**Hand-over after the studio visit: motion control camera robot on a floor track**

The customer hires out rigs for table-top and effects shots, where one camera move is repeated pass after pass. They want a six-axis robot arm that rides a floor track, with a camera mount, and one firm to answer for all of it. The drive cabinet is a separate order.

- Load: 20 kg at the wrist's face, camera mount included. The face follows ISO 9409-1-50-4-M6; cameras take 3/8-16 screws.
- Reach: 2.2 m from the turning axis to the wrist. Lens up to 3.7 m above the floor; the picture may be upside down there.
- Pan: a full circle.
- Speed: 4 m/s on the track; 180°/s in pan and elbow, 165°/s in the shoulder, 430°/s in the wrist, 630°/s in the last axis.
- Travel: at least 2.7 m, on floor space of 4.5 by 2.2 m, trailing cables aside.
- Repeatability at the lens: 0.1 mm.
- Transport: by truck and goods lift. No length of track over 2.3 m, 1,400 kg in all, and points to lash the moving part down.
- Floors: their own studio may be drilled. Rented ones may not; slower, shorter moves will do there.
- Fixing points on the arm for their own hoses.
- Indoors, 10 to 35 °C, three phases at 400 V. Safety to ISO 10218-1.

We expect 30 a year. It is a premium product: repeatability and uptime sell it before price does.

We have the usual machine builder's shop, with machining, sheet metal, welding, painting and assembly. Suppliers offer castings and forgings of every sort, extrusions, plastics and rubber moulding, gears, heat treatment, electronics and standard drive parts.

**Design reasoning**

## What the shots demand

Three cases size the rig:

- the arm stretched level with 20 kg, which loads the shoulder;
- a full-speed run towards the end of the track;
- a safety stop while the rig stands loose on a rented floor.

## Getting the lens to 3.7 m

The shoulder sits 175 mm out from the turning axis. A 1,290 mm link and a 1,035 mm forearm, offset by 50 mm, reach 175 + 1,290 + 1,036 = 2.50 m to the wrist centre.

With the arm upright, the lens comes to 1,370 + 1,290 + 1,036 + 170 + 292 mm = 4.16 m. The first figure is the shoulder's height, and 515 mm of it is a pedestal. With the base straight on the deck the lens would stop at 3.64 m. The pedestal also houses the track motor.

## The main choices

| Question | Taken | Alternative | Why it loses |
|---|---|---|---|
| Track drive | Rack and pinion | Ball screw | A 40 mm lead needs 6,000 rpm; a 40 mm screw this long whips below 1,000 |
| | | Belt | Runs across the joint, so must come off whenever the track is parted |
| Track beams | Aluminium extrusion, 14 mm walls, 34 kg | Steel box, 8 mm walls | 55 kg each |
| Wrist motors | Behind the elbow, three concentric shafts | A5 and A6 motors in the wrist | Moves 7.6 kg out by some 1.3 m: 0.1 kN m more on the shoulder |
| Pan stop | Lever that is thrown over | Fixed stop | Its own width takes a bite out of the circle |

## A track that parts, at 4 m/s

Two sections bolt together through joint plates, with 12 mm dowels. Each is 213 rack teeth long (213 × π × 3 = 2,007 mm), so the teeth run on across the joint. The dowels make it 2,022 mm to carry.

The 24-tooth pinion has a pitch radius of 36 mm. At 4 m/s and 4:1 the motor turns at 4,240 rpm. The 7 kN peak moves about 960 kg, the motor's rotor included, at 7.3 m/s², so full speed takes 16 / (2 × 7.3) = 1.1 m.

An absolute scale on the follower beams closes the position loop past the rack's play. Only the master rail lies against a shoulder.

The safety board drops the motor's brake if the carriage is too fast for the distance left. The 50 N m brake gives 50 × 4 / 0.036 = 5.6 kN at the rack, within 15 %. The carriage then meets the hydraulic buffer at 1.7 m/s or less: ½ × 960 × 1.7² = 1.4 kJ, of the 1.87 kJ it takes.

## Torque, axis by axis

I estimate the link at 110 kg, the elbow at 60 kg, and forearm with wrist at 40 kg. About the shoulder that is 9.81 × (110 × 0.5 + 60 × 1.3 + 40 × 2.0 + 20 × 2.8) = 2.64 kN m.

| Axis | Ratio | Motor at top speed | Holding load | Drive rated / peak | Reducer rated |
|---|---|---|---|---|---|
| A1 pan | 143 | 4,300 rpm | none on a level floor | 1.95 / 4.9 kN m | 1.96 kN m |
| A2 shoulder | 187 | 5,140 rpm | 2.6 kN m | 2.9 / 7.0 kN m | 4.9 kN m |
| A3 elbow | 137.5 | 4,130 rpm | 0.57 kN m | 1.0 / 2.9 kN m | 1.6 kN m |
| A4 | 53.3 | 3,820 rpm | 100 N m | 125 / 300 N m | 410 N m |
| A5 | 53.3 | 3,820 rpm | 100 N m | 120 / 300 N m | 245 N m |
| A6 | 53.3 | 5,600 rpm | 20 N m, load 0.1 m off centre | 115 / 280 N m | 245 N m |

The motors run to 6,000 rpm. Peaks above a reducer's rating last only while the axis speeds up or slows down.

Cycloidal reducers with their own main bearings carry every joint, which saves a separate bearing and its housing. At the shoulder, 24 M12 screws on a 216 mm circle share 7 kN m as 2.7 kN each. The guide blocks stand 760 mm apart across the track and 698 mm along it. A 7 kN m tilt towards one corner puts 6.8 kN on a block, besides 2.1 kN of weight; size 35 blocks are rated at about 40 kN or more. The buffer's 45 kN tips the carriage harder, and has still to be worked out against their static rating.

## A full circle and still a hard stop

A1 turns ±185°. A dog on the column throws over a lever in the base's post. At 186° the lever holds the dog, whose ram then folds up one of two aluminium tubes.

At full speed and reach the arm holds about ½ × 753 × 3.14² = 3.7 kJ. The tubes should fold at about 33 kN over 108 mm, 3.6 kJ, and friction takes a little more. That leaves no margin, and a drive that still pushes would add to the blow. Before release the tubes need a wall thick enough to take both without friction's help, with dog, lever, pin, post and the screws of the buffer's case to match, and a drop test must confirm it. The drive's own peak puts only 4.9 / 0.229 = 21 kN on a tube, or 148 MPa in its 145 mm² of wall, against about 170 MPa at yield. The bending from its curve comes on top, and must be reckoned in with the new wall.

## Floors that can't be drilled

Standing loose, the rig could rear in a stop at the end of the stroke. The safety board therefore keeps the carriage within 500 mm of the joint and under 1 m/s, and the arm at a quarter of its speed and acceleration. I estimate 11.4 kN m righting the rig lengthways, against 7.7 from both brakes.

A key frees the full stroke once eight floor brackets are anchored. They take the stopping forces straight from the beams, so the levelling feet only carry weight.

## Materials and processes at 30 a year

| Pieces | Material | Process | What it asks of the shape |
|---|---|---|---|
| Beams | 6063-T6 | Extruded, milled, drilled | One die for both; a 3 mm rib leaves stock for the rail seat |
| End and joint plates, saddles | 6061-T6 | Laser-cut or milled | Screw heads sunk at the beam ends |
| Cross tubes, outriggers, flanges | S355 | Sawn, laser-cut, welded | Flanges faced after welding, to set the gauge |
| Deck, pedestal | S235 | Laser-cut or sawn; the pedestal welded | Deck ground only at its four saddle pads |
| Base, column | Ductile iron | Sand cast, milled | Draft, cores |
| Link, elbow, forearm, wrist | A356 | Sand cast, milled | Light, since the shoulder has 0.26 kN m to spare |
| Pinions and wheels | 16MnCr5 | Hobbed, case-hardened, ground | Keyed hubs, except the A1 wheel |
| Racks | C45 | Cut, induction-hardened | Whole teeth |
| Wrist shafts | Hardened shaft steel | Cut from ground tube and bar | Constant diameter |
| Input sleeve, flange shaft, tool flange | C45 | Turned | Shallow keyways; standard tool face |
| Stop lever and dog | 42CrMo4 | Cut, quenched and tempered | Flat profiles |
| Pedestal covers, connector box | 5052, DC01 | Laser-cut, some bent | No tooling |
| Camera cage | 5052, 6061 | Laser-cut, bent, anodised | 45° bends |

The beams need about 236 m of extrusion a year, some 4 tonnes, which carries a die. At 30 castings of each kind, sand patterns suit better than permanent moulds.

Motors, reducers, rails, mitre gears, belts, buffers, castors and feet are bought.

## Cables through the joints

The harness climbs an 80 mm bore through A1, loops into the link's hollow and loops again over the elbow. The leads of A3 to A6 run unbroken from the connector box to their motors, so no plug lies on the way. Four leads from the cabinet trail on the floor beside the track.

## Building and servicing it

1. Build each track section with its rails and rack, join and level them, then add the carriage and track drive.
2. Screw down the pedestal, then hoist on the base and column as one unit.
3. Hang the link, then the elbow, forearm and wrist, built on the bench.
4. Draw in the leads, fill the gear cases, fit the cage and set the axes' zeros with a pin gauge.

The pedestal's covers open on the track drive. A folded crush tube is renewed from below.

## Check against the brief

| Target | Verdict |
|---|---|
| 20 kg | Torque to be checked again with the weight of the A2 and A3 stops, as A2 has only 10 % in hand; tilting loads on the reducers' bearings to be confirmed |
| Wrist reach 2.2 m | Met, 2.50 m |
| Lens at 3.7 m | Met, 4.16 m with the camera inverted; upright it reaches about 2.8 m, since A5 bends only 125° |
| Full circle | Met, 370° |
| Joint speeds | Met, at 5,800 rpm or less even with all wrist axes turning at once |
| Track 4 m/s | Met by estimate, over about 0.4 m, since slowing starts 1.5 m before the end; the run-up ends at 7 kN × 4 m/s = 28 kW before losses, while the planned 40 A at 400 V give 28 kVA for all axes, so the supply must grow or the push fall off near full speed; then to be tested with the drive |
| Travel 2.7 m | Met, 3.0 m anchored |
| Floor 4.5 × 2.2 m | Met, 4.05 × 1.85 m |
| Repeatability 0.1 mm | Not shown, as A1's gear play alone can take 0.075 mm; to be worked out as below, then tested |
| Track length 2.3 m | Met, 2.02 m |
| 1,400 kg | Met, about 1,150 kg, and 36 kg of floor brackets |
| Lashing, hose points | Hose points met, by tapped pads on the link; the pedestal has four lugs, whose strength under the truck's lashing loads isn't worked out yet |
| Undrilled floors | Met by estimate; stability to be tested |
| Tool face, camera screws | Met, ISO 9409-1-50-4-M6 and 3/8-16 |
| 400 V, 10 to 35 °C | Met for the voltage, with the peak current open as above; heat to be tested |
| ISO 10218-1 | Not met yet, as the A1 tubes fall short by the sum above and A2 and A3 still need hard stops; then to be tested, the stops of A1 to A3 first |
| Uptime | Not shown; the lives of reducers, belts and flexing leads are still to be calculated |
| Cost | Not costed |

The first weak spot must be worked out and the second put right before release, like the A1 tubes; the third stays open until the buyer confirms a guarded lane. The arm's angles are read at the motors, so play stays in the picture: 0.1 mm in A1's spur gears is 0.1 / 112.5 / 35 × 2,963 = 0.075 mm at the lens. The reducers' lost motion and the other axes add to that; if the whole comes to more than 0.1 mm, the joints need encoders of their own. A2 to A6 have no hard stops, only monitored ranges. Should the monitoring fail, the loaded arm could swing on into someone, so A2 and A3 need buffered hard stops, worked out for full speed and load; the castings that carry them may grow heavier, but only within the 0.26 kN m that the shoulder has to spare. The trailing leads need a clear lane. Anyone who steps into it can trip, so the operating instructions must have it marked on the floor and kept inside the set's guard or scanner field, which stops the rig when someone enters. The model still shows the A1 tubes that fall short, with dog, lever, pin, post and case screws to suit them, and it lacks the hard stops of A2 and A3.

design.py (build123d, millimetres) builds the pieces and their assembly, and ends with product, the parts list, where each made piece names the folder of its shop programs. Its other words: bodies: what moves as one, the first standing still; joins: how the copies of a body hold; joints: a tree, each at 0 in the pose drawn; stops: copies that meet at the end of a range; couples: gears, screws, belts and cables; followers: pushed along until they touch; cables: drawn only; order: each copy with the way it comes from, and how far; show: about six seconds of the product at work; pushed: stays until it is moved on; yearly: how many are made in a year; spec: the ratings, loads, sizes and flows of such a product; drives: what moves each axis; tools: tool points with their payload. Part 1 of 6:

FILE: design.py
"""Motion control camera robot: a six-axis arm on a pedestal that rides a floor track."""

import functools
import math
from bisect import bisect
from dataclasses import dataclass, replace
from itertools import accumulate, product as combinations

from build123d import *


# ---------------------------------------------------------------- axes and pose
BASE_Z = 795
A2_X, A2_Z = 175, 575
LINK_L = 1290
FORE_Z, FORE_L = 50, 1035
FLANGE_L = 170
POSE = {"A2": -121.5, "A3": 122.5, "A5": 91.5, "A6": 17}
RANGE = {"A1": (-185, 185), "A2": (-175, 60), "A3": (-120, 170), "A4": (-350, 350), "A5": (-125, 125), "A6": (-350, 350)}
PAYLOAD = 20

BASE = Pos(0, 0, BASE_Z)
LINK = BASE * Pos(A2_X, 0, A2_Z) * Rot(0, POSE["A2"], 0)
ARM = LINK * Pos(LINK_L, 0, 0) * Rot(0, POSE["A3"], 0)
FORE = ARM * Pos(0, 0, FORE_Z)
WRIST = FORE * Pos(FORE_L, 0, 0)
SWING = WRIST * Rot(0, POSE["A5"] - 90, 0)
FLANGE = SWING * Pos(0, 0, -FLANGE_L) * Rot(0, 0, POSE["A6"])

# ---------------------------------------------------------------- fasteners and fits
X, Y, Z = Vector(1, 0, 0), Vector(0, 1, 0), Vector(0, 0, 1)
PITCH = {3: 0.5, 4: 0.7, 5: 0.8, 6: 1, 8: 1.25, 10: 1.5, 12: 1.75, 16: 2, 20: 2.5}
CLEARANCE = {3: 3.4, 4: 4.5, 5: 5.5, 6: 6.6, 8: 9, 10: 11, 12: 13.5, 16: 17.5, 20: 22}
HEAD = {3: 5.5, 4: 7, 5: 8.5, 6: 10, 8: 13, 10: 16, 12: 18, 16: 24, 20: 30}
COUNTERBORE = {3: 6.5, 4: 8, 5: 10, 6: 11, 8: 15, 10: 18, 12: 20, 16: 26, 20: 33}
WASHERS = {10: (10.5, 20, 2), 12: (13, 24, 2.5)}  # bore, outside, thickness
KEY = {3: 2.5, 4: 3, 5: 4, 6: 5, 8: 6, 10: 8, 12: 10, 16: 14, 20: 17}
SLIP, LARGE_SLIP = 0.04, 0.0007  # comes off every spigot; off the reducers' cases as a share of their diameter
PRESS = 0.012  # of bearings in their seats; each also stands between a shoulder and a hub
LEAD_IN = 0.8
DOWEL_PLAY = 0.03  # in the hole that goes over a dowel
DRAFT = 2  # on cast walls
# Cap screws are of class 12.9. All screws, set screws and nuts go in with thread locker, and keyed hubs with retaining compound.
# The machined flanges of the oil cases that have no O-ring are closed on liquid gasket.


def facing(way, at=(0, 0, 0), x=None):
    """The place whose z points that way."""
    way = Vector(way)
    return Plane(at, x_dir=x or (Y if abs(way.X) > 0.7 else X) - way * way.dot(Y if abs(way.X) > 0.7 else X), z_dir=way).location


def point(place, x=0.0, y=0.0, z=0.0):
    return (place * Pos(x, y, z)).position


def heading(place, way=Z):
    return point(place, *way) - place.position


def polar(r, angle):
    return r * math.cos(math.radians(angle)), r * math.sin(math.radians(angle))


def circle_of(count, d, z=0.0, start=0.0):
    return [(*polar(d / 2, start + 360 * k / count), z) for k in range(count)]


def grid(xs, ys, zs):
    return list(combinations(*(v if isinstance(v, (list, tuple)) else [v] for v in (xs, ys, zs))))


def both(v, about=0):
    return about - v, about + v


def row(count, step, about=0):
    return [about + step * (k - (count - 1) / 2) for k in range(count)]


@dataclass(frozen=True)
class Bolts:
    """A pattern of screws: where the heads bear, the way they face, and the thickness that they clamp."""

    seats: list
    out: Vector
    size: int
    length: float
    grip: float
    sunk: float = 0  # depth of the counterbore
    through: float = 0  # thickness of a piece that is tapped right through
    kind: str = "ISO4762"
    washers: bool = False

    def at(self, place):
        return replace(self, seats=[tuple(point(place, *p)) for p in self.seats], out=heading(place, self.out))

    @property
    def places(self):
        return [facing(self.out, p) for p in self.seats]

    @property
    def counterbore(self):
        return WASHERS[self.size][1] + 2 if self.washers else COUNTERBORE[self.size]

    @property
    def thread_depth(self):
        return self.through or math.ceil(self.length - self.grip + 1.5 * PITCH[self.size] + 0.5)

    @property
    def drill_depth(self):
        return self.through or math.ceil(self.thread_depth + 2 * PITCH[self.size])

    @property
    def core(self):
        return round(self.size - PITCH[self.size] + 0.01, 1)

    @property
    def threads(self):
        return [{"male": False, "d": self.size, "pitch": PITCH[self.size], "from": point(p, z=-self.grip),
                 "to": point(p, z=-self.grip - self.thread_depth)} for p in self.places]

    def holes(self, steps):
        tool = spun([(0, steps[0][1]), *((d / 2, z) for d, *ends in steps for z in ends), (0, steps[-1][2])])
        add([tool.moved(p) for p in self.places], mode=Mode.SUBTRACT)

    def clear(self):
        """Cuts the clearance holes, with their counterbores."""
        self.holes([*[(self.counterbore, self.sunk + 1, 0)] * bool(self.sunk), (CLEARANCE[self.size], 0 if self.sunk else 0.5, -self.grip - 0.5)])

    def tap(self):
        """Cuts the tapped holes."""
        end = -self.grip - self.thread_depth
        self.holes([(self.size, 0.5 - self.grip, end), *[(self.core, end, -self.grip - self.drill_depth)] * (not self.through)])


# DIN 6885 parallel keys by shaft: width, and how far they stand out. The wrist's hollow shafts take the small key in a shallow seat.
KEYS = {12: (4, 1.5), 19: (6, 2.5), 20: (4, 2.2), 28: (8, 3), 30: (4, 2.2)}
KEY_PLAY, WRIST_KEY, SHAFT_CHAMFER = 0.3, (4, 12), 0.5


def set_screw(shaft_d, hub_d, z):
    """A set screw across a hub whose axis is z; its tip bears on the key."""
    width, out = KEYS[shaft_d]
    size, length = (4, 5) if width == WRIST_KEY[0] else (6, 6)
    top = shaft_d / 2 + out + length
    return Bolts([(top, 0, z)], X, size, length, top - hub_d / 2, through=(hub_d - shaft_d) / 2 - 1, kind="ISO4026")


# ---------------------------------------------------------------- features
def spun(outline, at=Location()):
    return Solid.revolve(Face(Wire.make_polygon([(r, 0, z) for r, z in outline])), 360, Axis.Z).moved(at)


def turned(outline, at=Location(), mode=Mode.ADD):
    """Revolves an (r, z) outline about the place's z."""
    add(spun(outline, at), mode=mode)


def rod(d, z0, z1, at=Location(), mode=Mode.ADD):
    add(Solid.make_cylinder(d / 2, abs(z1 - z0)).moved(at * Pos(0, 0, min(z0, z1))), mode=mode)


def bore(d, z0, z1, at=Location()):
    rod(d, z0, z1, at, Mode.SUBTRACT)


def seat(d, depth, at):
    """A bore below the place's face, with its lead-in."""
    turned([(0, 1), (d / 2 + LEAD_IN, 1), (d / 2 + LEAD_IN, 0), (d / 2, -LEAD_IN), (d / 2, -depth), (0, -depth)], at, Mode.SUBTRACT)


def block(xs, ys, zs, at=Location(), mode=Mode.ADD):
    add(Solid.make_box(*(abs(b - a) for a, b in (xs, ys, zs))).moved(at * Pos(min(xs), min(ys), min(zs))), mode=mode)


def slab(sketch, z0, z1, at=Location(), mode=Mode.ADD, taper=0):
    """Extrudes a sketch from z0 to z1 of the place."""
    extrude(sketch.moved(at * Pos(0, 0, z0)), amount=abs(z1 - z0), dir=heading(at) * math.copysign(1, z1 - z0), mode=mode, taper=taper)


def blend(solid, radius):
    """Adds a solid, with a fillet where it meets the rest."""
    add(solid)
    fillet(edges(Select.NEW), radius)


def outline(points, radius=0):
    with BuildSketch() as sketch:
        area = sum(a[0] * b[1] - a[1] * b[0] for a, b in zip(points, [*points[1:], points[0]]))
        Polygon(*(points if area > 0 else points[::-1]), align=None)
        if radius:
            fillet(sketch.vertices(), radius)
    return sketch.sketch


def oblong(xs, ys, radius=0):
    return outline([(xs[0], ys[0]), (xs[1], ys[0]), (xs[1], ys[1]), (xs[0], ys[1])], radius)


def sector(radii, angles):
    """A part of a ring about the origin."""
    inner, outer = ([polar(r, a) for a in (angles[0], sum(angles) / 2, angles[1])] for r in radii)
    return Face(Wire([Edge.make_three_point_arc(*outer), Edge.make_line(outer[2], inner[2]), Edge.make_three_point_arc(*inner[::-1]),
                      Edge.make_line(inner[0], outer[0])]))


def round_corners(spots, radius):
    """Fillets the corners of the sketch that lie nearest the spots."""
    fillet([vertices().sort_by_distance((*spot, 0))[0] for spot in spots], radius)


def mirrored(half):
    """An outline from its right half."""
    return [*half, *((-x, y) for x, y in reversed(half) if x)]


def wrapped(circles):
    """The outline that a band takes round (x, y, r) circles, listed anticlockwise; one with a negative r presses it in."""
    runs = []
    for (x0, y0, r0), (x1, y1, r1) in zip(circles, [*circles[1:], circles[0]]):
        runs.append(math.degrees(math.atan2(y1 - y0, x1 - x0) - math.acos((r0 - r1) / math.hypot(x1 - x0, y1 - y0))))
    arcs = [[Vector(x, y) + Vector(*polar(r, a + (b - a) % math.copysign(360, r) * f)) for f in (0, 0.5, 1)]
            for (x, y, r), a, b in zip(circles, [runs[-1], *runs], runs)]
    edges = [e for p, q in zip(arcs, [*arcs[1:], arcs[0]]) for e in (Edge.make_three_point_arc(*p), Edge.make_line(p[2], q[0]))]
    return Face(Wire(edges))


def tooth_angle(module, teeth, radius, backlash):
    """Half the angle that an involute tooth of 20 degrees takes at that radius."""
    involute = lambda a: math.tan(a) - a
    base = module * teeth / 2 * math.cos(math.radians(20))
    return (math.pi / 2 - backlash / module) / teeth + involute(math.radians(20)) - involute(math.acos(min(1, base / radius)))


def gear_outline(module, teeth, backlash):
    """A spur gear with a tooth on +x."""
    pitch = module * teeth / 2
    root, tip = pitch - 1.25 * module, pitch + module
    foot = max(pitch * math.cos(math.radians(20)), root)
    edges = []
    for k in range(teeth):
        spot = lambda r, side, turn=k: Vector(*polar(r, 360 * turn / teeth + side * math.degrees(tooth_angle(module, teeth, r, backlash))))
        for side in (-1, 1):
            edges.append(Edge.make_three_point_arc(*(spot(r, side) for r in (foot, (foot + tip) / 2, tip))))
            if foot > root:
                edges.append(Edge.make_line(spot(root, side), spot(foot, side)))
        edges.append(Edge.make_three_point_arc(spot(tip, -1), spot(tip, 0), spot(tip, 1)))
        edges.append(Edge.make_three_point_arc(spot(root, 1), spot(root, 0, k + 0.5), spot(root, -1, k + 1)))
    return Face(Wire(edges))


def keyed_bore(d, z0, z1):
    width, out = KEYS[d]
    bore(d, z0, z1)
    block((0, d / 2 + out + KEY_PLAY), both(width / 2), (z0, z1), mode=Mode.SUBTRACT)


def key(d, z0, z1):
    width, out = KEYS[d]
    block((0, d / 2 + out), both(width / 2 - 0.01), (z0, z1))


def lead_in(d, at):
    """Chamfers the mouth of a bore below the place's face."""
    turned([(0, 0), (d / 2 + 0.5, 0), (d / 2, -0.5), (0, -0.5)], at, Mode.SUBTRACT)


def key_outline(gap=0.0):
    width, length = WRIST_KEY
    return wrapped([(x, 0, width / 2 - gap) for x in both((length - width) / 2)])


def key_seat(d, z):
    """The floor of a keyway on +x of a wrist shaft."""
    return facing(X, (d / 2 + KEYS[d][1] - WRIST_KEY[0], 0, z), Z)


def keyway(d, z):
    slab(key_outline(), 0, WRIST_KEY[0], key_seat(d, z), Mode.SUBTRACT)


# Mastering: each axis has a reamed hole on either side of its running seam. A two-pin gauge enters both only at the axis's
# mastering angle (90 degrees on A5, 0 on the others), which names the motor's turn; the resolver gives the angle within it.
ZERO_PIN, ZERO_DEPTH, ZERO_BOSS_H = 4, 6, 6


def zero_hole(at):
    bore(ZERO_PIN, 1, -ZERO_DEPTH, at)


def zero_boss(at):
    """A cast boss under a mastering hole."""
    turned([(0, 0), (6, -0.3), (8, -2), (9.5, -2 * ZERO_BOSS_H), (0, -2 * ZERO_BOSS_H)], at)


FACE_CORD, FACE_GROOVE = 2, (1.5, 2.7)  # O-ring on a face, squeezed by a quarter
FACE_RING_AT = Pos(0, 0, FACE_CORD / 2 - FACE_GROOVE[0])


def face_groove(d, at=Location()):
    depth, width = FACE_GROOVE
    turned([(d / 2, 1), (d / 2 + width, 1), (d / 2 + width, -depth), (d / 2, -depth)], at, Mode.SUBTRACT)


@dataclass(frozen=True)
class Flap:
    """A flange on the edge a to b of a sheet, to the left of it; its own x runs along that edge from the middle."""

    a: tuple
    b: tuple
    angle: float
    face: object
    flaps: tuple = ()

    @property
    def edge(self):
        run = Vector(self.b) - Vector(self.a)
        return Pos((Vector(self.a) + Vector(self.b)) / 2) * Rot(0, 0, math.degrees(math.atan2(run.Y, run.X)))

    @property
    def width(self):
        return math.dist(self.a, self.b)


@dataclass(frozen=True)
class Sheet:
    """A bent sheet: its flat face, thickness, inside radius and flanges."""

    face: object
    t: float
    r: float
    flaps: tuple

    def fold(self, at=Location()):
        slab(self.face, 0, self.t, at)
        for flap in self.flaps:
            pivot = self.t + self.r if flap.angle > 0 else -self.r
            cut = Face(Wire.make_polygon([(x * flap.width / 2, 0, z * self.t) for x, z in ((-1, 0), (1, 0), (1, 1), (-1, 1))]))
            add(Solid.revolve(cut, abs(flap.angle), Axis((0, 0, pivot), X * math.copysign(1, flap.angle))).moved(at * flap.edge))
            replace(self, face=flap.face, flaps=flap.flaps).fold(at * flap.edge * Pos(0, 0, pivot) * Rot(flap.angle, 0, 0) * Pos(0, 0, -pivot))


def pair(x, half, angle, face, flaps=()):
    """The same flange on both ends of a sheet, at x and -x."""
    return Flap((x, half), (x, -half), angle, face, flaps), Flap((-x, -half), (-x, half), angle, face, flaps)


def section(x, y0, y1, z0, z1, n, mid):
    """A full, drafted outline across x, widest at the parting mid. n: 2 is an ellipse, 6 nearly square."""
    y, half, edges = (y0 + y1) / 2, (y1 - y0) / 2, []
    for high in (z1 - mid, z0 - mid):
        lean = math.tan(math.radians(DRAFT)) * abs(high)
        turns = [k * math.pi / 400 for k in range(401)]
        rise = [abs(math.sin(t)) ** (2 / n) if 0 < k < 400 else 0 for k, t in enumerate(turns)]
        fine = [Vector(x, y + (half - lean * r) * math.copysign(abs(math.cos(t)) ** (2 / n), math.cos(t)), mid + high * r)
                for t, r in zip(turns, rise)]
        run = [0, *accumulate((b - a).length for a, b in zip(fine, fine[1:]))]
        spots = [(bisect(run, s := run[-1] * k / 12) - 1, s) for k in range(1, 12)]
        points = [fine[0], *(fine[i] + (fine[i + 1] - fine[i]) * ((s - run[i]) / (run[i + 1] - run[i])) for i, s in spots), fine[-1]]
        ways = [Vector(0, -lean, way * high).normalized() * (run[-1] / 12) for way in (1, -1)]
        edges.append(Edge.make_spline(points, ways, parameters=list(range(13)), scale=False))
    return Wire(edges)


def between(rows, x):
    """The row at x, on curves that pass through the given rows and never overshoot them."""
    rates = [[(v - u) / (b[0] - a[0]) for u, v in zip(a, b)] for a, b in zip(rows, rows[1:])]
    slopes = [rates[0], *([2 * p * q / (p + q) if p * q > 0 else 0 for p, q in zip(a, b)] for a, b in zip(rates, rates[1:])), rates[-1]]
    k = min(max(bisect([r[0] for r in rows], x) - 1, 0), len(rows) - 2)
    h = rows[k + 1][0] - rows[k][0]
    t = (x - rows[k][0]) / h
    return [(1 + 2 * t) * (1 - t) ** 2 * a + t * (1 - t) ** 2 * h * p + t * t * (3 - 2 * t) * b + t * t * (t - 1) * h * q
            for a, b, p, q in zip(rows[k], rows[k + 1], slopes[k], slopes[k + 1])]


def stations(rows, span=None, count=9):
    a, b = span or (rows[0][0], rows[-1][0])
    return [between(rows, a + (b - a) * k / (count - 1)) for k in range(count)]


def body(rows, at=Plane.XY, wall=0.0, span=None):
    """A smooth solid along the plane's x through rows (x, y0, y1, z0, z1, n), parted on the plane; with wall, the room inside it."""
    return Solid.make_loft([at * section(x, y0 + wall, y1 - wall, z0 + wall, z1 - wall, n, 0) for x, y0, y1, z0, z1, n in stations(rows, span)])


ALONG_X = Plane((0, 0, 0), x_dir=X, z_dir=Y)  # rows: x, -z, y
ALONG_Z = Plane((0, 0, 0), x_dir=Z, z_dir=Y)  # rows: z, x, y
ALONG_NECK = Plane((0, 0, 0), x_dir=Z, z_dir=X)  # rows: z, -y, x
ALONG_Y = Plane((0, 0, 0), x_dir=Y, z_dir=X)  # rows: y, z, x
SIDE = facing(-Y)  # sketches in x and z; its own z is -y


# ================================================================ bought units
@dataclass(frozen=True)
class Motor:
    """A servo with brake and resolver. Its flange face is z = 0, and the shaft points to +z."""

    name: str
    grams: int
    side: float
    length: float
    flange: float
    spigot: float
    circle: float
    screw: tuple
    shaft: tuple
    plugs: tuple  # threads of the power and the resolver socket; they differ, so that the leads can't be crossed
    ring: float = 0  # bore of the O-ring in its flange

    @property
    def bolts(self):
        return Bolts(circle_of(4, self.circle, -self.flange, 45), -Z, *self.screw, self.flange)

    @property
    def sockets(self):
        """Mouths of the power and the resolver socket, which face +y."""
        return [facing(Y, (x, self.side / 2 + 18, -0.8 * self.length), Z) for x in both(0.17 * self.side)]

    def core(self, gap):
        """The rotor's outline: journal, magnet drum, journal, brake disc, resolver."""
        r, s, length = self.shaft[0] / 2, self.side, self.length
        steps = [(r + gap / 30, 0.1), (0.25 * s + gap, 0.58), (r + gap / 30, 0.68), (0.3 * s + gap, 0.72), (r + gap / 30, 0.84),
                 (0.13 * s + gap, 0.92)]
        ends = [4, *(-f * length + gap / 10 * (1 if k % 2 == 0 else -1) for k, (_, f) in enumerate(steps))]
        return [(0, ends[0]), *((radius, z) for (radius, _), *span in zip(steps, ends, ends[1:]) for z in span), (0, ends[-1])]


SPIGOT_H, PLUG_THREAD, POWER, RESOLVER = 3, 7, 0, 1
SERVO = "AC servo motor {} kW 400 V, {} N m, to 6000 rpm, with spring-set 24 V brake of {} N m, resolver, shaft seal and thermal protector"
MAIN_MOTOR = Motor(SERVO.format(6, 19, 24), grams=21000, side=150, length=250, flange=14, spigot=130, circle=165, screw=(10, 25), shaft=(28, 50),
                   plugs=(23, 17), ring=132)
ELBOW_MOTOR = Motor(SERVO.format(2.8, 9, 12), grams=12500, side=126, length=195, flange=12, spigot=110, circle=130, screw=(8, 25), shaft=(28, 50),
                    plugs=(23, 17), ring=112)
WRIST_MOTOR = Motor(SERVO.format(1, 3.2, 4), grams=3800, side=80, length=125, flange=8, spigot=70, circle=90, screw=(5, 16), shaft=(19, 40),
                    plugs=(17, 12), ring=72)
TRACK_MOTOR = Motor(SERVO.format(7.5, 24, 50), grams=32000, side=180, length=290, flange=16, spigot=130, circle=200, screw=(12, 35), shaft=(28, 55),
                    plugs=(40, 17))
CAP_SCREW_HEAD = 7, 1.5  # two hold each motor's end cap


def make_motor_stator(m):
    with BuildPart() as stator:
        with BuildSketch() as flange:
            Rectangle(m.side, m.side)
            chamfer(flange.vertices(), 0.04 * m.side)
        extrude(amount=-m.flange)
        for inset, z0, z1 in ((0, m.flange, 0.66 * m.length), (2, 0.66 * m.length, 0.68 * m.length), (0, 0.68 * m.length, m.length - 4),
                              (3, m.length - 4, m.length)):
            with BuildSketch(Plane.XY.offset(-z0)) as case:
                Rectangle(m.side - 2 * inset, m.side - 2 * inset)
                chamfer(case.vertices(), 0.18 * m.side)
                with PolarLocations(m.circle / 2, 4, 45):
                    Circle(HEAD[m.screw[0]] / 2 + 2.5, mode=Mode.SUBTRACT)
            extrude(amount=z0 - z1)
        rod(m.spigot - SLIP, 0, SPIGOT_H)
        for d, socket in zip(m.plugs, m.sockets):
            rod(d + 4, 0, -20, socket)
            bore(d, 1, -PLUG_THREAD - 2, socket)
        for x in both(0.24 * m.side):
            rod(CAP_SCREW_HEAD[0], 0, CAP_SCREW_HEAD[1], facing(-Y, (x, -m.side / 2, -0.88 * m.length)))
        turned(m.core(1), mode=Mode.SUBTRACT)
        m.bolts.clear()
        if m.ring:
            face_groove(m.ring)
    return stator.part


def make_motor_rotor(m):
    d, length = m.shaft
    with BuildPart() as rotor:
        turned(m.core(0))
        turned([(0, 4), (d / 2, 4), (d / 2, length - LEAD_IN), (d / 2 - LEAD_IN, length), (0, length)])
        key(d, 8, length - 3)
    return rotor.part


def plug_tail(d):
    """Where the lead leaves an angled plug, along its x."""
    return 1.8 * d, 0, 10 + d / 2


def make_angled_plug(d):
    reach, _, height = plug_tail(d)
    with BuildPart() as plug:
        turned([(0, -PLUG_THREAD), (d / 2, -PLUG_THREAD), (d / 2, 0), (d / 2 + 2, 0), (d / 2 + 2, 8), (d / 2 - 2, 8), (d / 2 - 2, height),
                (0, height)])
        turned([(0, -d / 2), (d / 2 - 2, -d / 2), (d / 2, 2 - d / 2), (d / 2, reach - 8), (0.35 * d, reach), (0, reach)], facing(X, (0, 0, height)))
    return plug.part


@dataclass(frozen=True)
class Reducer:
    """A cycloidal reducer with its main bearings. Its output face is z = 0, and the rest lies below."""

    name: str
    ratio: int
    grams: tuple  # case, output, input
    out: tuple  # diameter, and how far it stands out
    nose: tuple  # diameter, depth of its end
    flange: tuple
    spigot: tuple
    pilot: tuple  # diameter, height
    inside: float  # diameter of the input
    passage: float
    case_screws: tuple  # count, circle, size, length
    out_screws: tuple  # count, circle, size, length, grip
    from_behind: bool = False

    @property
    def length(self):
        return self.spigot[1]

    @property
    def case_bolts(self):
        count, circle, size, length = self.case_screws
        return Bolts(circle_of(count, circle, -self.nose[1], 180 / count), Z, size, length, self.flange[1] - self.nose[1])

    @property
    def out_bolts(self):
        count, circle, size, length, grip = self.out_screws
        if self.from_behind:
            return Bolts(circle_of(count, circle, -grip, 180 / count), -Z, size, length, grip, sunk=self.length - grip)
        return Bolts(circle_of(count, circle, grip), Z, size, length, grip)

    @property
    def groove_z(self):
        return -self.flange[1] - 7

    def carrier(self, gap):
        """The output inside the case, with the shoulder that the main bearings hold."""
        r = min(self.out[0], self.spigot[0]) / 2 - 7 + gap
        a, b = -self.nose[1] - 1, -self.flange[1] + 1
        return [(r, -self.out[1]), (r, a + gap), (r + 3, a + gap), (r + 3, b - gap), (r, b - gap), (r, -self.length)]

    def crank(self, gap):
        """The input inside the output."""
        r, z = self.inside / 2 + gap, -0.55 * self.length
        return [(r + 2, z + gap), (r + 2, z - 6 - gap), (r, z - 6 - gap), (r, -self.length - 1)]


A1_GEAR = Reducer("hollow cycloidal reducer 400, 35:1, 1960 N m, with drain port", ratio=35, grams=(30000, 42000, 2700),
                  out=(310, 16), nose=(364, 47), flange=(406, 86), spigot=(340, 114), pilot=(140, 6), inside=130, passage=96,
                  case_screws=(24, 384, 10, 55), out_screws=(12, 250, 12, 45, 25))
A2_GEAR = Reducer("cycloidal reducer 330, 121:1, 4900 N m", ratio=121, grams=(12000, 41000, 700),
                  out=(268, 8), nose=(282, 31), flange=(332, 53), spigot=(280, 113), pilot=(120, 5), inside=40, passage=0,
                  case_screws=(24, 305, 12, 40), out_screws=(24, 216, 12, 45, 27))
A3_GEAR = Reducer("cycloidal reducer 240, 121:1, 1600 N m", ratio=121, grams=(6200, 16000, 1400),
                  out=(192, 6), nose=(200, 25), flange=(244, 42), spigot=(200, 100), pilot=(90, 5), inside=35, passage=0,
                  case_screws=(16, 222, 10, 35), out_screws=(16, 150, 10, 40, 22))
A4_GEAR = Reducer("sealed hollow cycloidal reducer 190, 40:1, 410 N m, greased for life", ratio=40, grams=(2600, 4700, 230),
                  out=(144, 5), nose=(152, 14), flange=(190, 26), spigot=(148, 60), pilot=(70, 4), inside=38, passage=22,
                  case_screws=(16, 176, 6, 25), out_screws=(8, 110, 8, 65, 51), from_behind=True)
WRIST_GEAR = Reducer("sealed hollow cycloidal reducer 140, 40:1, 245 N m, greased for life", ratio=40, grams=(1500, 1500, 190),
                     out=(98, 4), nose=(108, 18), flange=(140, 30), spigot=(104, 44), pilot=(62, 3), inside=38, passage=20,
                     case_screws=(8, 124, 6, 25), out_screws=(12, 75, 6, 20, 11))
RING_CORD, RING_GROOVE = 3, (2.4, 4)  # O-ring on the spigots of A1 to A3
COLLAR_D, COLLAR_L, SOCKET_L, COLLAR_KEY = 44, 13, 24, 7  # keyed sockets on the inputs of the wrist reducers
COLLAR_SCREW = set_screw(30, COLLAR_D, -7)
OUTPUT_RING = 86  # on the wrist reducers' output faces, outside the screws, whose heads lie in oil


def make_reducer_case(g):
    (nose, a), (flange, b), (spigot, c) = g.nose, g.flange, g.spigot
    r, top = (spigot - round(LARGE_SLIP * spigot, 2)) / 2, -g.out[1] - 1
    with BuildPart() as case:
        turned([(0, top), (nose / 2 - 1, top), (nose / 2, top - 1), (nose / 2, -a), (flange / 2 - 1, -a), (flange / 2, -a - 1), (flange / 2, -b),
                (r, -b), (r, LEAD_IN - c), (r - LEAD_IN, -c), (0, -c)])
        turned([(0, -g.out[1]), *g.carrier(0.04), (0, -c)], mode=Mode.SUBTRACT)
        if spigot >= 200:
            z0, z1 = both(RING_GROOVE[1] / 2, g.groove_z)
            turned([(spigot / 2 - RING_GROOVE[0], z0), (spigot, z0), (spigot, z1), (spigot / 2 - RING_GROOVE[0], z1)], mode=Mode.SUBTRACT)
        g.case_bolts.clear()
    return case.part


def make_reducer_output(g):
    r, h = (g.pilot[0] - SLIP) / 2, g.pilot[1]
    with BuildPart() as output:
        turned([(0, h), (r - LEAD_IN, h), (r, h - LEAD_IN), (r, 0), (g.out[0] / 2, 0), (g.out[0] / 2, -g.out[1]), *g.carrier(0), (0, -g.length)])
        room = g.crank(0.04)
        turned([(0, room[0][1]), *room, (0, room[-1][1])], mode=Mode.SUBTRACT)
        if g.passage:
            bore(g.passage, h, -g.length)
        if g is WRIST_GEAR:
            bore(52, h, -MITRE_BACK + A5_Y)
            bore(bearing_seat("6001")[0], 0, -MITRE_BACK + A5_Y - BEARINGS["6001"][2])
            bore(SEAL12[1], 0, -MITRE_BACK + A5_Y - BEARINGS["6001"][2] - SEAL12[2])
            face_groove(OUTPUT_RING)
        if g is A1_GEAR:
            TUBE_BOLTS.at(A1_AT.inverse()).tap()
            face_groove(TUBE_RING, Pos(0, 0, h))
            port = A1_AT.inverse() * DRAIN_PORT * facing(-Z)
            bore(DRAIN_D, 0, -g.length, port)
            face_groove(DRAIN_RING, port)
        if g.from_behind:
            g.out_bolts.clear()
        else:
            g.out_bolts.tap()
    return output.part


def make_reducer_input(g):
    core = g.crank(0)
    with BuildPart() as shaft:
        turned([(0, core[0][1]), *core, (0, core[-1][1])])
        if g is A1_GEAR:
            rod(g.inside, -g.length, A1_Z - WHEEL_Z)
            rod(WHEEL_BORE - SLIP, A1_Z - WHEEL_Z, A1_Z - WHEEL_Z - 5)
            WHEEL_BOLTS.at(A1_AT.inverse() * Pos(0, 0, WHEEL_Z)).tap()
        elif not g.passage:
            start, r = A2_Y - A2_WHEEL_Y if g is A2_GEAR else A3_Y - A3_WHEEL_Y, g.inside / 2
            end = start - WHEEL_L
            turned([(0, -g.length), (r, -g.length), (r, start + 2), (r - 1, start), (0, start)])
            rod(MOTOR_PINION.shaft, start, end)
            key(MOTOR_PINION.shaft, start - 2, end + 1)
        else:
            end = -g.length - COLLAR_L
            rod(COLLAR_D, -g.length - 1, end)
            keyed_bore(SHAFT4[0], end, end + SOCKET_L)
            lead_in(SHAFT4[0], facing(-Z, (0, 0, end)))
            COLLAR_SCREW.at(Pos(0, 0, -g.length)).tap()
        if g.passage:
            bore(g.passage, 0, -2 * g.length)
    return shaft.part


BEARINGS = {"6001": (12, 28, 8), "6801": (12, 21, 5), "6804": (20, 32, 7), "6806": (30, 42, 7), "6907": (35, 55, 10), "6909": (45, 68, 12)}
NEEDLE = 20, 26, 10  # drawn cup HK2010; it is drawn as a plain sleeve
# Lip seals: bore, outside
SEAL12, SEAL20, SEAL30, SLIM12, SLIM20 = SEALS = (12, 22, 5), (20, 30, 5), (30, 40, 7), (12, 16, 3), (20, 26, 4)


def bearing_seat(number):
    _, across, width = BEARINGS[number]
    return across - PRESS, width


def make_bearing_ring(number, outer):
    d, across, width = BEARINGS[number]
    r = d / 2 + 0.16 * (across - d) + 0.02 * outer
    race = [(r, 0), (r, 0.3 * width - 0.02 * outer), (r + 0.6, width / 2), (r, 0.7 * width + 0.02 * outer), (r, width)]
    with BuildPart() as ring:
        turned([*race, *(((across if outer else d) / 2, z) for z in (width, 0))])
    return ring.part


def make_sleeve(d, across, length):
    with BuildPart() as sleeve:
        with BuildSketch():
            Circle(across / 2)
            Circle(d / 2, mode=Mode.SUBTRACT)
        extrude(amount=length)
    return sleeve.part


def make_lip_seal(d, across, width):
    """Its open side, z = 0, faces the oil."""
    r, t, back = d / 2, (across - d) / 10, 0.8 * width
    with BuildPart() as seal:
        turned([(across / 2, 0), (across / 2, width), (r + t / 2, width), (r + t / 2, back), (r - 0.15 * t, 0.2 * width), (r + t, 0.1 * width),
                (r + 1.5 * t, back), (across / 2 - t, back), (across / 2 - t, 0)])
    return seal.part


def make_key():
    with BuildPart() as wrist_key:
        slab(key_outline(0.01), 0, WRIST_KEY[0])
    return wrist_key.part


def o_ring_bore(g):
    return round(g.spigot[0] - 2 * RING_GROOVE[0], 1)


def make_o_ring(g):
    with BuildPart() as ring:
        Torus((o_ring_bore(g) + RING_CORD) / 2, RING_CORD / 2)
    return ring.part


def make_face_ring(d):
    with BuildPart() as ring:
        Torus((d + FACE_CORD) / 2, FACE_CORD / 2)
    return ring.part


def make_screw(kind, size, length):
    r, head = size / 2, {"ISO4762": size, "ISO7380": 0.55 * size, "ISO4026": 0}[kind]
    top = {"ISO4762": [(HEAD[size] / 2, 0), (HEAD[size] / 2, 0.9 * size), (HEAD[size] / 2 - 0.1 * size, size)],
           "ISO7380": [(0.95 * size, 0), (0.95 * size, 0.1 * size), (0.8 * size, 0.3 * size), (0.4 * size, head)], "ISO4026": []}[kind]
    across = KEY[size] if kind == "ISO4762" else 0.6 * size if kind == "ISO7380" else size / 2
    with BuildPart() as screw:
        turned([(0, -length), (r - 0.5, -length), (r, 0.5 - length), (r, 0), *top, (0, head)])
        with BuildSketch(Plane.XY.offset(head)):
            RegularPolygon(across / 2, 6, major_radius=False)
        extrude(amount=-(0.35 if kind == "ISO7380" else 0.5) * size, mode=Mode.SUBTRACT)
    return screw.part


NUTS = {6: (10, 5.2), 10: (16, 8.4), 12: (18, 10.8), 16: (24, 14.8)}


def make_nut(size):
    with BuildPart() as nut:
        with BuildSketch():
            RegularPolygon(NUTS[size][0] / 2, 6, major_radius=False)
            Circle(size / 2, mode=Mode.SUBTRACT)
        extrude(amount=NUTS[size][1])
    return nut.part


CLINCH_HOLE = 5.4  # for M4


def make_clinch_nut():
    with BuildPart() as nut:
        turned([(2, -0.9), (CLINCH_HOLE / 2, -0.9), (CLINCH_HOLE / 2, 0), (3.95, 0), (3.95, 2), (2, 2)])
    return nut.part


TERMINAL_T, TERMINAL_END = 1, (0, 18, 3)
TOOTHED_WASHER = 6.4, 11, 0.7  # drawn flat, without its teeth
EARTH_GRIP = TOOTHED_WASHER[2] + TERMINAL_T  # the washer lies under the terminal, on a spot that is masked from the coat
EARTH_STUD = 6, 12


def make_earth_stud():
    d, length = EARTH_STUD
    with BuildPart() as stud:
        rod(d, 0, length)
    return stud.part


def make_earth_terminal():
    _, length, height = TERMINAL_END
    with BuildPart() as terminal:
        slab(wrapped([(0, 0, 6), (0, 9, 2.5)]), 0, TERMINAL_T)
        rod(2 * height, 8, length, facing(Y, (0, 0, height)))
        bore(6.4, 0, TERMINAL_T)
    return terminal.part


def make_dowel(d, length):
    with BuildPart() as dowel:
        Cylinder(d / 2, length, align=(Align.CENTER, Align.CENTER, Align.MIN))
        chamfer(dowel.edges().filter_by(GeomType.CIRCLE), 0.6)
    return dowel.part


PLUG_D, PLUG_PITCH, PLUG_L, PLUG_SEAT = 12, 1.5, 10, 24  # DIN 908 screw plug, and its spot face


def make_oil_plug():
    with BuildPart() as plug:
        turned([(0, -PLUG_L), (PLUG_D / 2, -PLUG_L), (PLUG_D / 2, 0), (8.5, 0), (8.5, 3), (0, 3)])
        with BuildSketch(Plane.XY.offset(3)):
            RegularPolygon(3, 6, major_radius=False)
        extrude(amount=-7, mode=Mode.SUBTRACT)
    return plug.part


def plug_hole(at, sunk, depth):
    if sunk:
        bore(PLUG_SEAT, 0, sunk, at)
    bore(PLUG_D, 0, -depth, at)


# ================================================================ track
BEAM_W, BEAM_H, BEAM_WALL, BEAM_CORNER = 125, 115, 14, 16
GROOVE_Z, GROOVE_W, GROOVE_D = 32.5, 5, 2
GAUGE, BEAM_Z = 760, 70
RACK_MODULE, RACK_TEETH, RACK_W, RACK_H = 3, 213, 25, 25
RACK_PITCH = math.pi * RACK_MODULE
SECTION_L = RACK_TEETH * RACK_PITCH  # whole teeth, so that the racks of all sections run on
END_T, END_PROUD = 20, 4
BEAM_L = SECTION_L - 2 * END_T
JOINT_Y = 245
SUPPORT_Y = 670  # castors and outer cross members, from the middle of a section
BEAM_TOP = BEAM_Z + BEAM_H
BEAM_MID = BEAM_Z + BEAM_H / 2
SECTIONS = both(SECTION_L / 2, JOINT_Y)
FOLLOWER_BEAMS = [Pos(GAUGE / 2, y, BEAM_MID) for y in SECTIONS]
MASTER_BEAMS = [Pos(-GAUGE / 2, y, BEAM_MID) * Rot(0, 0, 180) for y in SECTIONS]
BEAM_ENDS = [facing(way, way * (BEAM_L / 2)) for way in (-Y, Y)]
END_BOLTS = Bolts(grid(both(47.5), both(42.5), END_T - 11), Z, 10, 30, END_T - 11, sunk=11)
EAR_L, EAR_H = 70, 50
EAR_BOLTS = Bolts(grid(both(15, -100), 0, 0), -Z, 12, 55, 2 * END_T)
# Each joint plate has a dowel pressed into one hole, and takes that of the facing plate in the other
JOINT_DOWEL, JOINT_DOWEL_Y = (12, 35), 25
JOINT_HOLES = [(Pos(0, JOINT_DOWEL_Y, END_T), JOINT_DOWEL[0]), (Pos(0, -JOINT_DOWEL_Y, END_T), JOINT_DOWEL[0] + DOWEL_PLAY)]
# Two more dowels fix each joint plate to its beam, in holes that are jigged from the rail's seat
PLATE_DOWEL, PLATE_DOWEL_DEPTH = (8, 30), 16
PLATE_DOWELS = [Pos(x, 0, 0) for x in both((BEAM_W - BEAM_WALL) / 2)]

TUBE_W, TUBE_H, TUBE_WALL, TUBE_CORNER, TUBE_Z = 70, 50, 4, 6, 130
TUBE_VENT = 5  # for welding
FLANGE_W, FLANGE_H, FLANGE_T = 115, 90, 10
FLANGE_BOLTS = Bolts(grid(both(48), both(GROOVE_Z), FLANGE_T), Z, 8, 25, FLANGE_T)
CROSS_L = GAUGE - BEAM_W - 2 * FLANGE_T
CROSS_FLANGES = [facing(-X, (-BEAM_W / 2, y, (FLANGE_H - BEAM_H) / 2), -Y) for y in row(3, SUPPORT_Y)]
OUTRIGGER_FLANGE = facing(X, (BEAM_W / 2, -50, 0))
OUTRIGGER_L, OUTRIGGER_CAP, FOOT_IN = 362, 6, 28
HAUNCH = 70, 22, 6
FOOT_D, FOOT_H, FOOT_SPINDLE = 112, 16, 16
# Free-standing on castors and feet, the safety board keeps the carriage, with its way to stop, within 500 mm of the track's joint and
# under 1 m/s, and the arm at a quarter of its speed and acceleration. The carriage then stays 1.15 m inside the end castors.
# With the loaded arm stretched along the track 11.4 kN m right the rig, against 5.3 from the track's brake and 2.4 from the shoulder's;
# with the arm stretched across it, 5.7 against 2.4.
# The whole stroke and the rated speeds are freed by a key on the cabinet, once the eight floor brackets are shimmed and anchored.
# They take the track's forces straight from the beams, and the feet's spindles only carry weight. In a buffer stop a bracket bears
# 11 kN along the track and 17 kN upward
FLOOR_ANGLE, FLOOR_L, FLOOR_Y = (150, 100, 12), 200, 500
FLOOR_BOLTS = Bolts(grid(row(3, 70), BEAM_MID, FLOOR_ANGLE[2]), Z, 12, 25, FLOOR_ANGLE[2], through=BEAM_WALL)
ANCHOR_D, ANCHORS = 18, [facing(Y, (x, FLOOR_ANGLE[2], 55)) for x in both(70)]
FOOT_SLEEVE = 17, 25, TUBE_H - 2 * TUBE_WALL  # inside the outrigger, between the nuts

CRADLE_W, CRADLE_L, CRADLE_T, BACK_H, BACK_T = 100, 98, 5, 72, 8
CASTOR_H, CASTOR_OUT, CASTOR_STEM = 104, 58, 16
BACKS = [facing(X, (BEAM_W / 2, y, CASTOR_H - BEAM_MID)) for y in both(SUPPORT_Y)]
BACK_BOLTS = Bolts(grid(both(25), [BEAM_MID - CASTOR_H + z for z in (0, GROOVE_Z)], BACK_T), Z, 8, 25, BACK_T, through=24)

RAIL_W, RAIL_H = 34, 29  # size 35 profile rail
RAIL_BOLTS = Bolts(grid(0, row(25, 80), RAIL_H - 12), Z, 8, 30, RAIL_H - 12, sunk=12, through=BEAM_WALL)
RAIL_AT = Pos(0, 0, BEAM_H / 2)
# The rail's seat is milled out of a rib of the extrusion. The master rail lies against the shoulder that is left;
# the follower rail has none
SEAT_HALF, SEAT_RIB = 23, 3
RACK_TOP = BEAM_TOP + 1
RACK_BOLTS = Bolts(grid(RACK_W, row(13, 155), -16), X, 8, 40, RACK_W)  # the play of their holes sets the mesh
RACKS = [Pos((BEAM_W - GAUGE) / 2, y, RACK_TOP) for y in SECTIONS]
BACKLASH = 0.05  # off each gear of a pair

# Overrun. The safety board reads the scale, and drops the track motor's brake if the carriage is too fast for the way that is left:
# 4 m/s at 1.5 m from the end of the stroke, 3 m/s at 0.75 m, 2 m/s at 0.2 m, 1.5 m/s at the end, where the limit switches trip.
# It counts on no help from the drive. The brake gives 4.7 to 6.4 kN at the rack and slows 960 kg, the rotor included, by 4.9 m/s2 at least,
# so after its 50 ms the carriage meets the buffer at 1.7 m/s or less, with 1400 J.
# The hydraulic buffer takes 1870 J at 45 kN, and leaves the leading blocks 17 mm of rail.
STROKE, SWITCH_LEAD = 3000, 35
TRAVEL = both(STROKE / 2 + SWITCH_LEAD, JOINT_Y)
STRIKER_X, STRIKER_W, STRIKER_L, STRIKER_Z = 268, 90, 100, 163
BUFFER_D, BUFFER_L, BUFFER_BODY, BUFFER_FLANGE = 64, 225, 140, 16
BUFFER_BOLTS = Bolts(grid(both(35), both(35), BUFFER_FLANGE), Z, 10, 35, BUFFER_FLANGE)
STOP_W, STOP_L, STOP_H, STOP_Z = 70, 130, 100, 175
STOP_Y = TRAVEL[1] + STRIKER_L / 2 + BUFFER_L + STOP_L / 2 - SECTIONS[1]
STOPS = [Pos(-BEAM_W / 2, y, STOP_Z - BEAM_MID) for y in both(STOP_Y)]
STOP_BOLTS = Bolts(grid(21 - STOP_W, row(3, 45), (-35, -5)), -X, 12, 65, STOP_W - 21, sunk=21, through=BEAM_WALL + BEAM_CORNER)
# An absolute magnetic tape on the follower beams closes the position loop past the rack's play. It is cut in two from one coded length,
# so that each section keeps its half when the track is parted. The joint's dowels bring the halves in line again,
# and the reader's two heads bridge the butt
SCALE_X, SCALE_W, SCALE_T, SCALE_L, SCALE_GAP, SCALE_BUTT = GAUGE / 2 - 47, 10, 1.5, 1620, 1, 0.2
SCALES = [Pos(SCALE_X, y, BEAM_TOP) for y in both((SCALE_L + SCALE_BUTT) / 2, JOINT_Y)]
# Each master beam has an earth screw near either end, for the strap across the joint and the lead from the cabinet
BEAM_EARTHS = [facing(X, (BEAM_W / 2, y, 0), -Y) for y in both(BEAM_L / 2 - 80)]
BEAM_EARTH = Bolts([(0, 0, EARTH_GRIP)], Z, 6, 12, EARTH_GRIP, through=BEAM_WALL)


def beam_section():
    """Outline and hollow of the extrusion."""
    w, h, x, z = BEAM_W / 2, BEAM_H / 2, BEAM_W / 2 - BEAM_WALL, BEAM_H / 2 - BEAM_WALL
    side = [p for g in both(GROOVE_Z) for p in ((w, g - GROOVE_W / 2), (w - GROOVE_D, g - GROOVE_W / 2), (w - GROOVE_D, g + GROOVE_W / 2),
            (w, g + GROOVE_W / 2))]
    rim = mirrored([(w - 2, -h), (w, 2 - h), *side, (w, h - 2), (w - 2, h), (SEAT_HALF, h), (SEAT_HALF, h + SEAT_RIB)])
    return rim, mirrored([(x - BEAM_CORNER, -z), (x, BEAM_CORNER - z), (x, z - BEAM_CORNER), (x - BEAM_CORNER, z)])


def rail_seat(master):
    """What is milled off the rib, across the beam."""
    return -RAIL_W / 2 if master else -SEAT_HALF - 1, SEAT_HALF + 1


def floor_seats(master):
    """Where the floor brackets stand: inside the follower beam, and outside the master beam, clear of its rack."""
    out = X if master else -X
    return [facing(out, out * (BEAM_W / 2) + Vector(0, y, -BEAM_MID), Z.cross(out)) for y in both(FLOOR_Y)]


def beam_threads(master):
    """All tapped holes of a beam, whose outer side is +x."""
    shared = [RAIL_BOLTS.at(RAIL_AT), FLANGE_BOLTS.at(OUTRIGGER_FLANGE), *(END_BOLTS.at(p) for p in BEAM_ENDS), *(BACK_BOLTS.at(p) for p in BACKS),
              *(FLANGE_BOLTS.at(p) for p in CROSS_FLANGES), *(FLOOR_BOLTS.at(p) for p in floor_seats(master))]
    if master:
        return [*shared, RACK_BOLTS.at(MASTER_BEAMS[0].inverse() * RACKS[0]), *(BEAM_EARTH.at(p) for p in BEAM_EARTHS)]
    return shared + [STOP_BOLTS.at(p) for p in STOPS]

def make_beam(master):
    rim, hollow = beam_section()
    with BuildPart() as beam:
        with BuildSketch(Plane.XZ):
            add(outline(rim))
            add(outline(hollow), mode=Mode.SUBTRACT)
        extrude(amount=BEAM_L / 2, both=True)
        block(rail_seat(master), both(BEAM_L), (0, SEAT_RIB), RAIL_AT, Mode.SUBTRACT)
        for bolts in beam_threads(master):
            bolts.tap()
        for end, place in combinations(BEAM_ENDS, PLATE_DOWELS):
            bore(PLATE_DOWEL[0], 0, -PLATE_DOWEL_DEPTH, end * place)
    return beam.part


def make_master_beam():
    return make_beam(True)


def make_follower_beam():
    return make_beam(False)


def make_end_plate(ear=False):
    with BuildPart() as plate:
        with BuildSketch():
            add(oblong((-BEAM_W / 2, BEAM_W / 2 + END_PROUD), both(BEAM_H / 2), 4))
            if ear:
                add(oblong((-BEAM_W / 2 - EAR_L, 0), both(EAR_H / 2), 10))
        extrude(amount=END_T)
        END_BOLTS.clear()
        if ear:
            EAR_BOLTS.clear()
            for place, d in JOINT_HOLES:
                bore(d, 0, -END_T, place)
            for place in PLATE_DOWELS:
                bore(PLATE_DOWEL[0], 0, END_T, place)
    return plate.part


def make_joint_plate():
    return make_end_plate(True)


def make_tube_flange():
    with BuildPart() as flange:
        slab(oblong(both(FLANGE_W / 2), both(FLANGE_H / 2), 4), 0, FLANGE_T)
        FLANGE_BOLTS.clear()
    return flange.part


def box_tube(w, h, wall, length):
    slab(oblong(both(w / 2), both(h / 2), TUBE_CORNER), 0, length)
    slab(oblong(both(w / 2 - wall), both(h / 2 - wall), TUBE_CORNER - wall), 0, length, mode=Mode.SUBTRACT)


def make_cross_tube():
    with BuildPart() as tube:
        box_tube(TUBE_W, TUBE_H, TUBE_WALL, CROSS_L)
        bore(TUBE_VENT, 0, -TUBE_H, facing(Y, (0, 0, CROSS_L / 2)))
    return tube.part


def make_outrigger_tube():
    with BuildPart() as tube:
        box_tube(TUBE_W, TUBE_H, TUBE_WALL, OUTRIGGER_L)
        bore(CLEARANCE[FOOT_SPINDLE], -TUBE_H, TUBE_H, facing(Y, (0, 0, OUTRIGGER_L - FOOT_IN)))
    return tube.part


def make_outrigger_cap():
    with BuildPart() as cap:
        slab(oblong(both(TUBE_W / 2), both(TUBE_H / 2), 6), 0, OUTRIGGER_CAP)
    return cap.part


def make_haunch():
    length, height, t = HAUNCH
    with BuildPart() as haunch:
        slab(outline([(0, 0), (length, 0), (length, 3), (4, height), (0, height)]), 0, t)
    return haunch.part


def make_levelling_foot():
    with BuildPart() as foot:
        turned([(0, 0), (FOOT_D / 2, 0), (FOOT_D / 2, 5), (16, FOOT_H), (12, FOOT_H + 8), (FOOT_SPINDLE / 2, FOOT_H + 8), (FOOT_SPINDLE / 2, 175),
                (0, 175)])
    return foot.part


def steel_angle(section, span):
    """A rolled angle along x, with its heel on that axis and its legs along y and z."""
    w, h, t = section
    slab(outline([(0, 0), (w, 0), (w, t), (t, t), (t, h), (0, h)]), *span, facing(X))


def make_floor_bracket():
    with BuildPart() as bracket:
        steel_angle(FLOOR_ANGLE, both(FLOOR_L / 2))
        FLOOR_BOLTS.clear()
        for place in ANCHORS:
            bore(ANCHOR_D, 0, -FLOOR_ANGLE[2], place)
    return bracket.part


def make_foot_sleeve():
    return make_sleeve(*FOOT_SLEEVE)


def make_castor_back():
    with BuildPart() as back:
        slab(oblong(both(CRADLE_W / 2), (0, BACK_H), 3), 0, BACK_T)
        BACK_BOLTS.clear()
    return back.part


def castor_cradle_sheet():
    half, rise = CRADLE_L / 2, BACK_H - 2 * CRADLE_T
    with BuildSketch() as floor:
        Rectangle(CRADLE_W - 4 * CRADLE_T, CRADLE_L)
        with Locations((0, CASTOR_OUT - BACK_T - half)):
            Circle(CLEARANCE[CASTOR_STEM] / 2, mode=Mode.SUBTRACT)
    cheek = lambda s: outline([(s * u, v) for u, v in ((-half, 0), (half, 0), (half, rise), (half - 8, rise), (-half, 4))])
    x = CRADLE_W / 2 - 2 * CRADLE_T
    return Sheet(floor.sketch, CRADLE_T, CRADLE_T, (Flap((x, half), (x, -half), 90, cheek(1)), Flap((-x, -half), (-x, half), 90, cheek(-1))))


def make_castor_cradle():
    with BuildPart() as cradle:
        castor_cradle_sheet().fold()
    return cradle.part


def make_levelling_castor():
    # It stands on its pad; wheel, swivel and thumb wheel are one solid
    with BuildPart() as castor:
        turned([(0, CASTOR_H + 22), (CASTOR_STEM / 2, CASTOR_H + 22), (CASTOR_STEM / 2, CASTOR_H), (36, CASTOR_H), (39, CASTOR_H - 4), (39, 90),
                (34, 86), (0, 86)])
        slab(wrapped([(-16, 0, 36), (26, 0, 26)]), 32, 86)
        block((-60, 4), both(40), (40, 56), mode=Mode.SUBTRACT)
        turned([(0, 0), (30, 0), (30, 12), (24, 16), (9, 18), (9, 42), (32, 42), (32, 53), (9, 53), (9, 60), (0, 60)], Pos(-18, 0, 0))
        rod(58, -14, 14, facing(Y, (32, 0, 32)))
        rod(14, -28, 28, facing(Y, (32, 0, 36)))
    return castor.part


def rail_section(gap=0.0):
    w = RAIL_W / 2 + gap
    return outline(mirrored([(w, 0), (w, 7), (w - 5, 12), (w - 5, 16), (w, 21), (w, RAIL_H - 3 + gap), (w - 3, RAIL_H + gap)]))


def make_guide_rail():
    with BuildPart() as rail:
        slab(rail_section(), *both(SECTION_L / 2), SIDE)
        RAIL_BOLTS.clear()
    return rail.part


def make_rack():
    depth, lean = 2.25 * RACK_MODULE, math.tan(math.radians(20))
    top = RACK_PITCH / 4 - BACKLASH / 2 - RACK_MODULE * lean
    teeth = [p for y in row(RACK_TEETH, RACK_PITCH)
             for p in ((y - top - depth * lean, -depth), (y - top, 0), (y + top, 0), (y + top + depth * lean, -depth))]
    with BuildPart() as rack:
        slab(outline([(-SECTION_L / 2, -RACK_H), (-SECTION_L / 2, -depth), *teeth, (SECTION_L / 2, -depth), (SECTION_L / 2, -RACK_H)]), 0, RACK_W,
             facing(X))
        RACK_BOLTS.clear()
    return rack.part


def make_stop_block():
    with BuildPart() as stop:
        block((-STOP_W, 0), both(STOP_L / 2), both(STOP_H / 2))
        STOP_BOLTS.clear()
    return stop.part


def make_buffer():
    # Cylinder, rod and button are one solid
    with BuildPart() as buffer:
        slab(oblong(both(STRIKER_W / 2), both(STRIKER_W / 2), 6), 0, BUFFER_FLANGE)
        turned([(0, 0), (BUFFER_D / 2, 0), (BUFFER_D / 2, BUFFER_BODY), (10, BUFFER_BODY), (10, BUFFER_L - 24), (24, BUFFER_L - 24),
                (24, BUFFER_L - 2), (22, BUFFER_L), (0, BUFFER_L)])
        BUFFER_BOLTS.clear()
    return buffer.part


def make_scale_tape():
    with BuildPart() as tape:
        block(both(SCALE_W / 2), both(SCALE_L / 2), (0, SCALE_T))
    return tape.part


# ================================================================ carriage
DECK_W, DECK_L, DECK_T, DECK_Z = 980, 910, 20, 280
DECK = Pos(0, 0, DECK_Z)
BLOCK_W, BLOCK_L, BLOCK_H, BLOCK_HOLES = 70, 112, 55, 50  # size 35 ball guide block
SADDLE_X, SADDLE_L, SADDLE_Y, SADDLE_DROP, SADDLE_SHOULDER = (-55, 55, 75), 124, 374, 50, 6
DECK_PAD = 0.4  # ground off the deck's underside at the four saddles, to one plane
SADDLE_T = DECK_Z - DECK_T + DECK_PAD - BEAM_TOP - BLOCK_H
# Each block sits under the inner end of its saddle, which has three rows of holes to serve either hand
SADDLES, BLOCKS = ([Pos(s * GAUGE / 2, y, BEAM_TOP + BLOCK_H) * Rot(0, 0, 90 - 90 * s) for s in (1, -1) for y in both(reach)]
                   for reach in (SADDLE_Y, SADDLE_Y - BLOCK_HOLES / 2))
BLOCK_BOLTS = Bolts(grid(both(BLOCK_HOLES / 2), both(BLOCK_HOLES / 2), 10), Z, 8, 20, 10, sunk=SADDLE_T - 10)
SADDLE_HOLES = replace(BLOCK_BOLTS, seats=grid(both(BLOCK_HOLES / 2), row(3, BLOCK_HOLES), BLOCK_BOLTS.grip))
SADDLE_BOLTS = Bolts(grid(both(45), both(18), SADDLE_T + DECK_T - DECK_PAD), Z, 10, 35, DECK_T - DECK_PAD, through=SADDLE_T + SADDLE_SHOULDER)
DECK_PADS = [(both(78, p.position.X), both(SADDLE_L / 2 + 3, p.position.Y)) for p in SADDLES]
STRIKER_H = DECK_Z - DECK_T - STRIKER_Z
STRIKER_AT = Pos(STRIKER_X, 0, -DECK_T)
STRIKER_BOLTS = Bolts(grid(both(20), both(30), DECK_T), Z, 12, 45, DECK_T)
BUFFER_SEATS = [facing(way, way * (STRIKER_L / 2) + Z * (STRIKER_W / 2 - STRIKER_H)) for way in (-Y, Y)]
READER_AT, READER_LEAD = Pos(SCALE_X, 0, -DECK_T), 10
READER_SCREWS = Bolts(grid(0, both(17), DECK_T), Z, 6, 30, DECK_T)
SWITCHES = [Pos(STRIKER_X, y, 0) for y in both(STRIKER_L / 2 + BUFFER_L + SWITCH_LEAD)]
SWITCH_D, SWITCH_PITCH = 12, 1
SWITCH_TIP = STOP_Z + STOP_H / 2 + 2 - DECK_Z

PINION_TEETH, GEARBOX_RATIO = 24, 4
PINION_R = RACK_MODULE * PINION_TEETH / 2
GEARBOX_X, GEARBOX_SIDE, GEARBOX_TOP, GEARBOX_SHAFT = -140, 110, 175, 28
GEARBOX_Z = RACK_TOP - RACK_MODULE + PINION_R
GEARBOX = Pos(GEARBOX_X, 0, GEARBOX_Z)
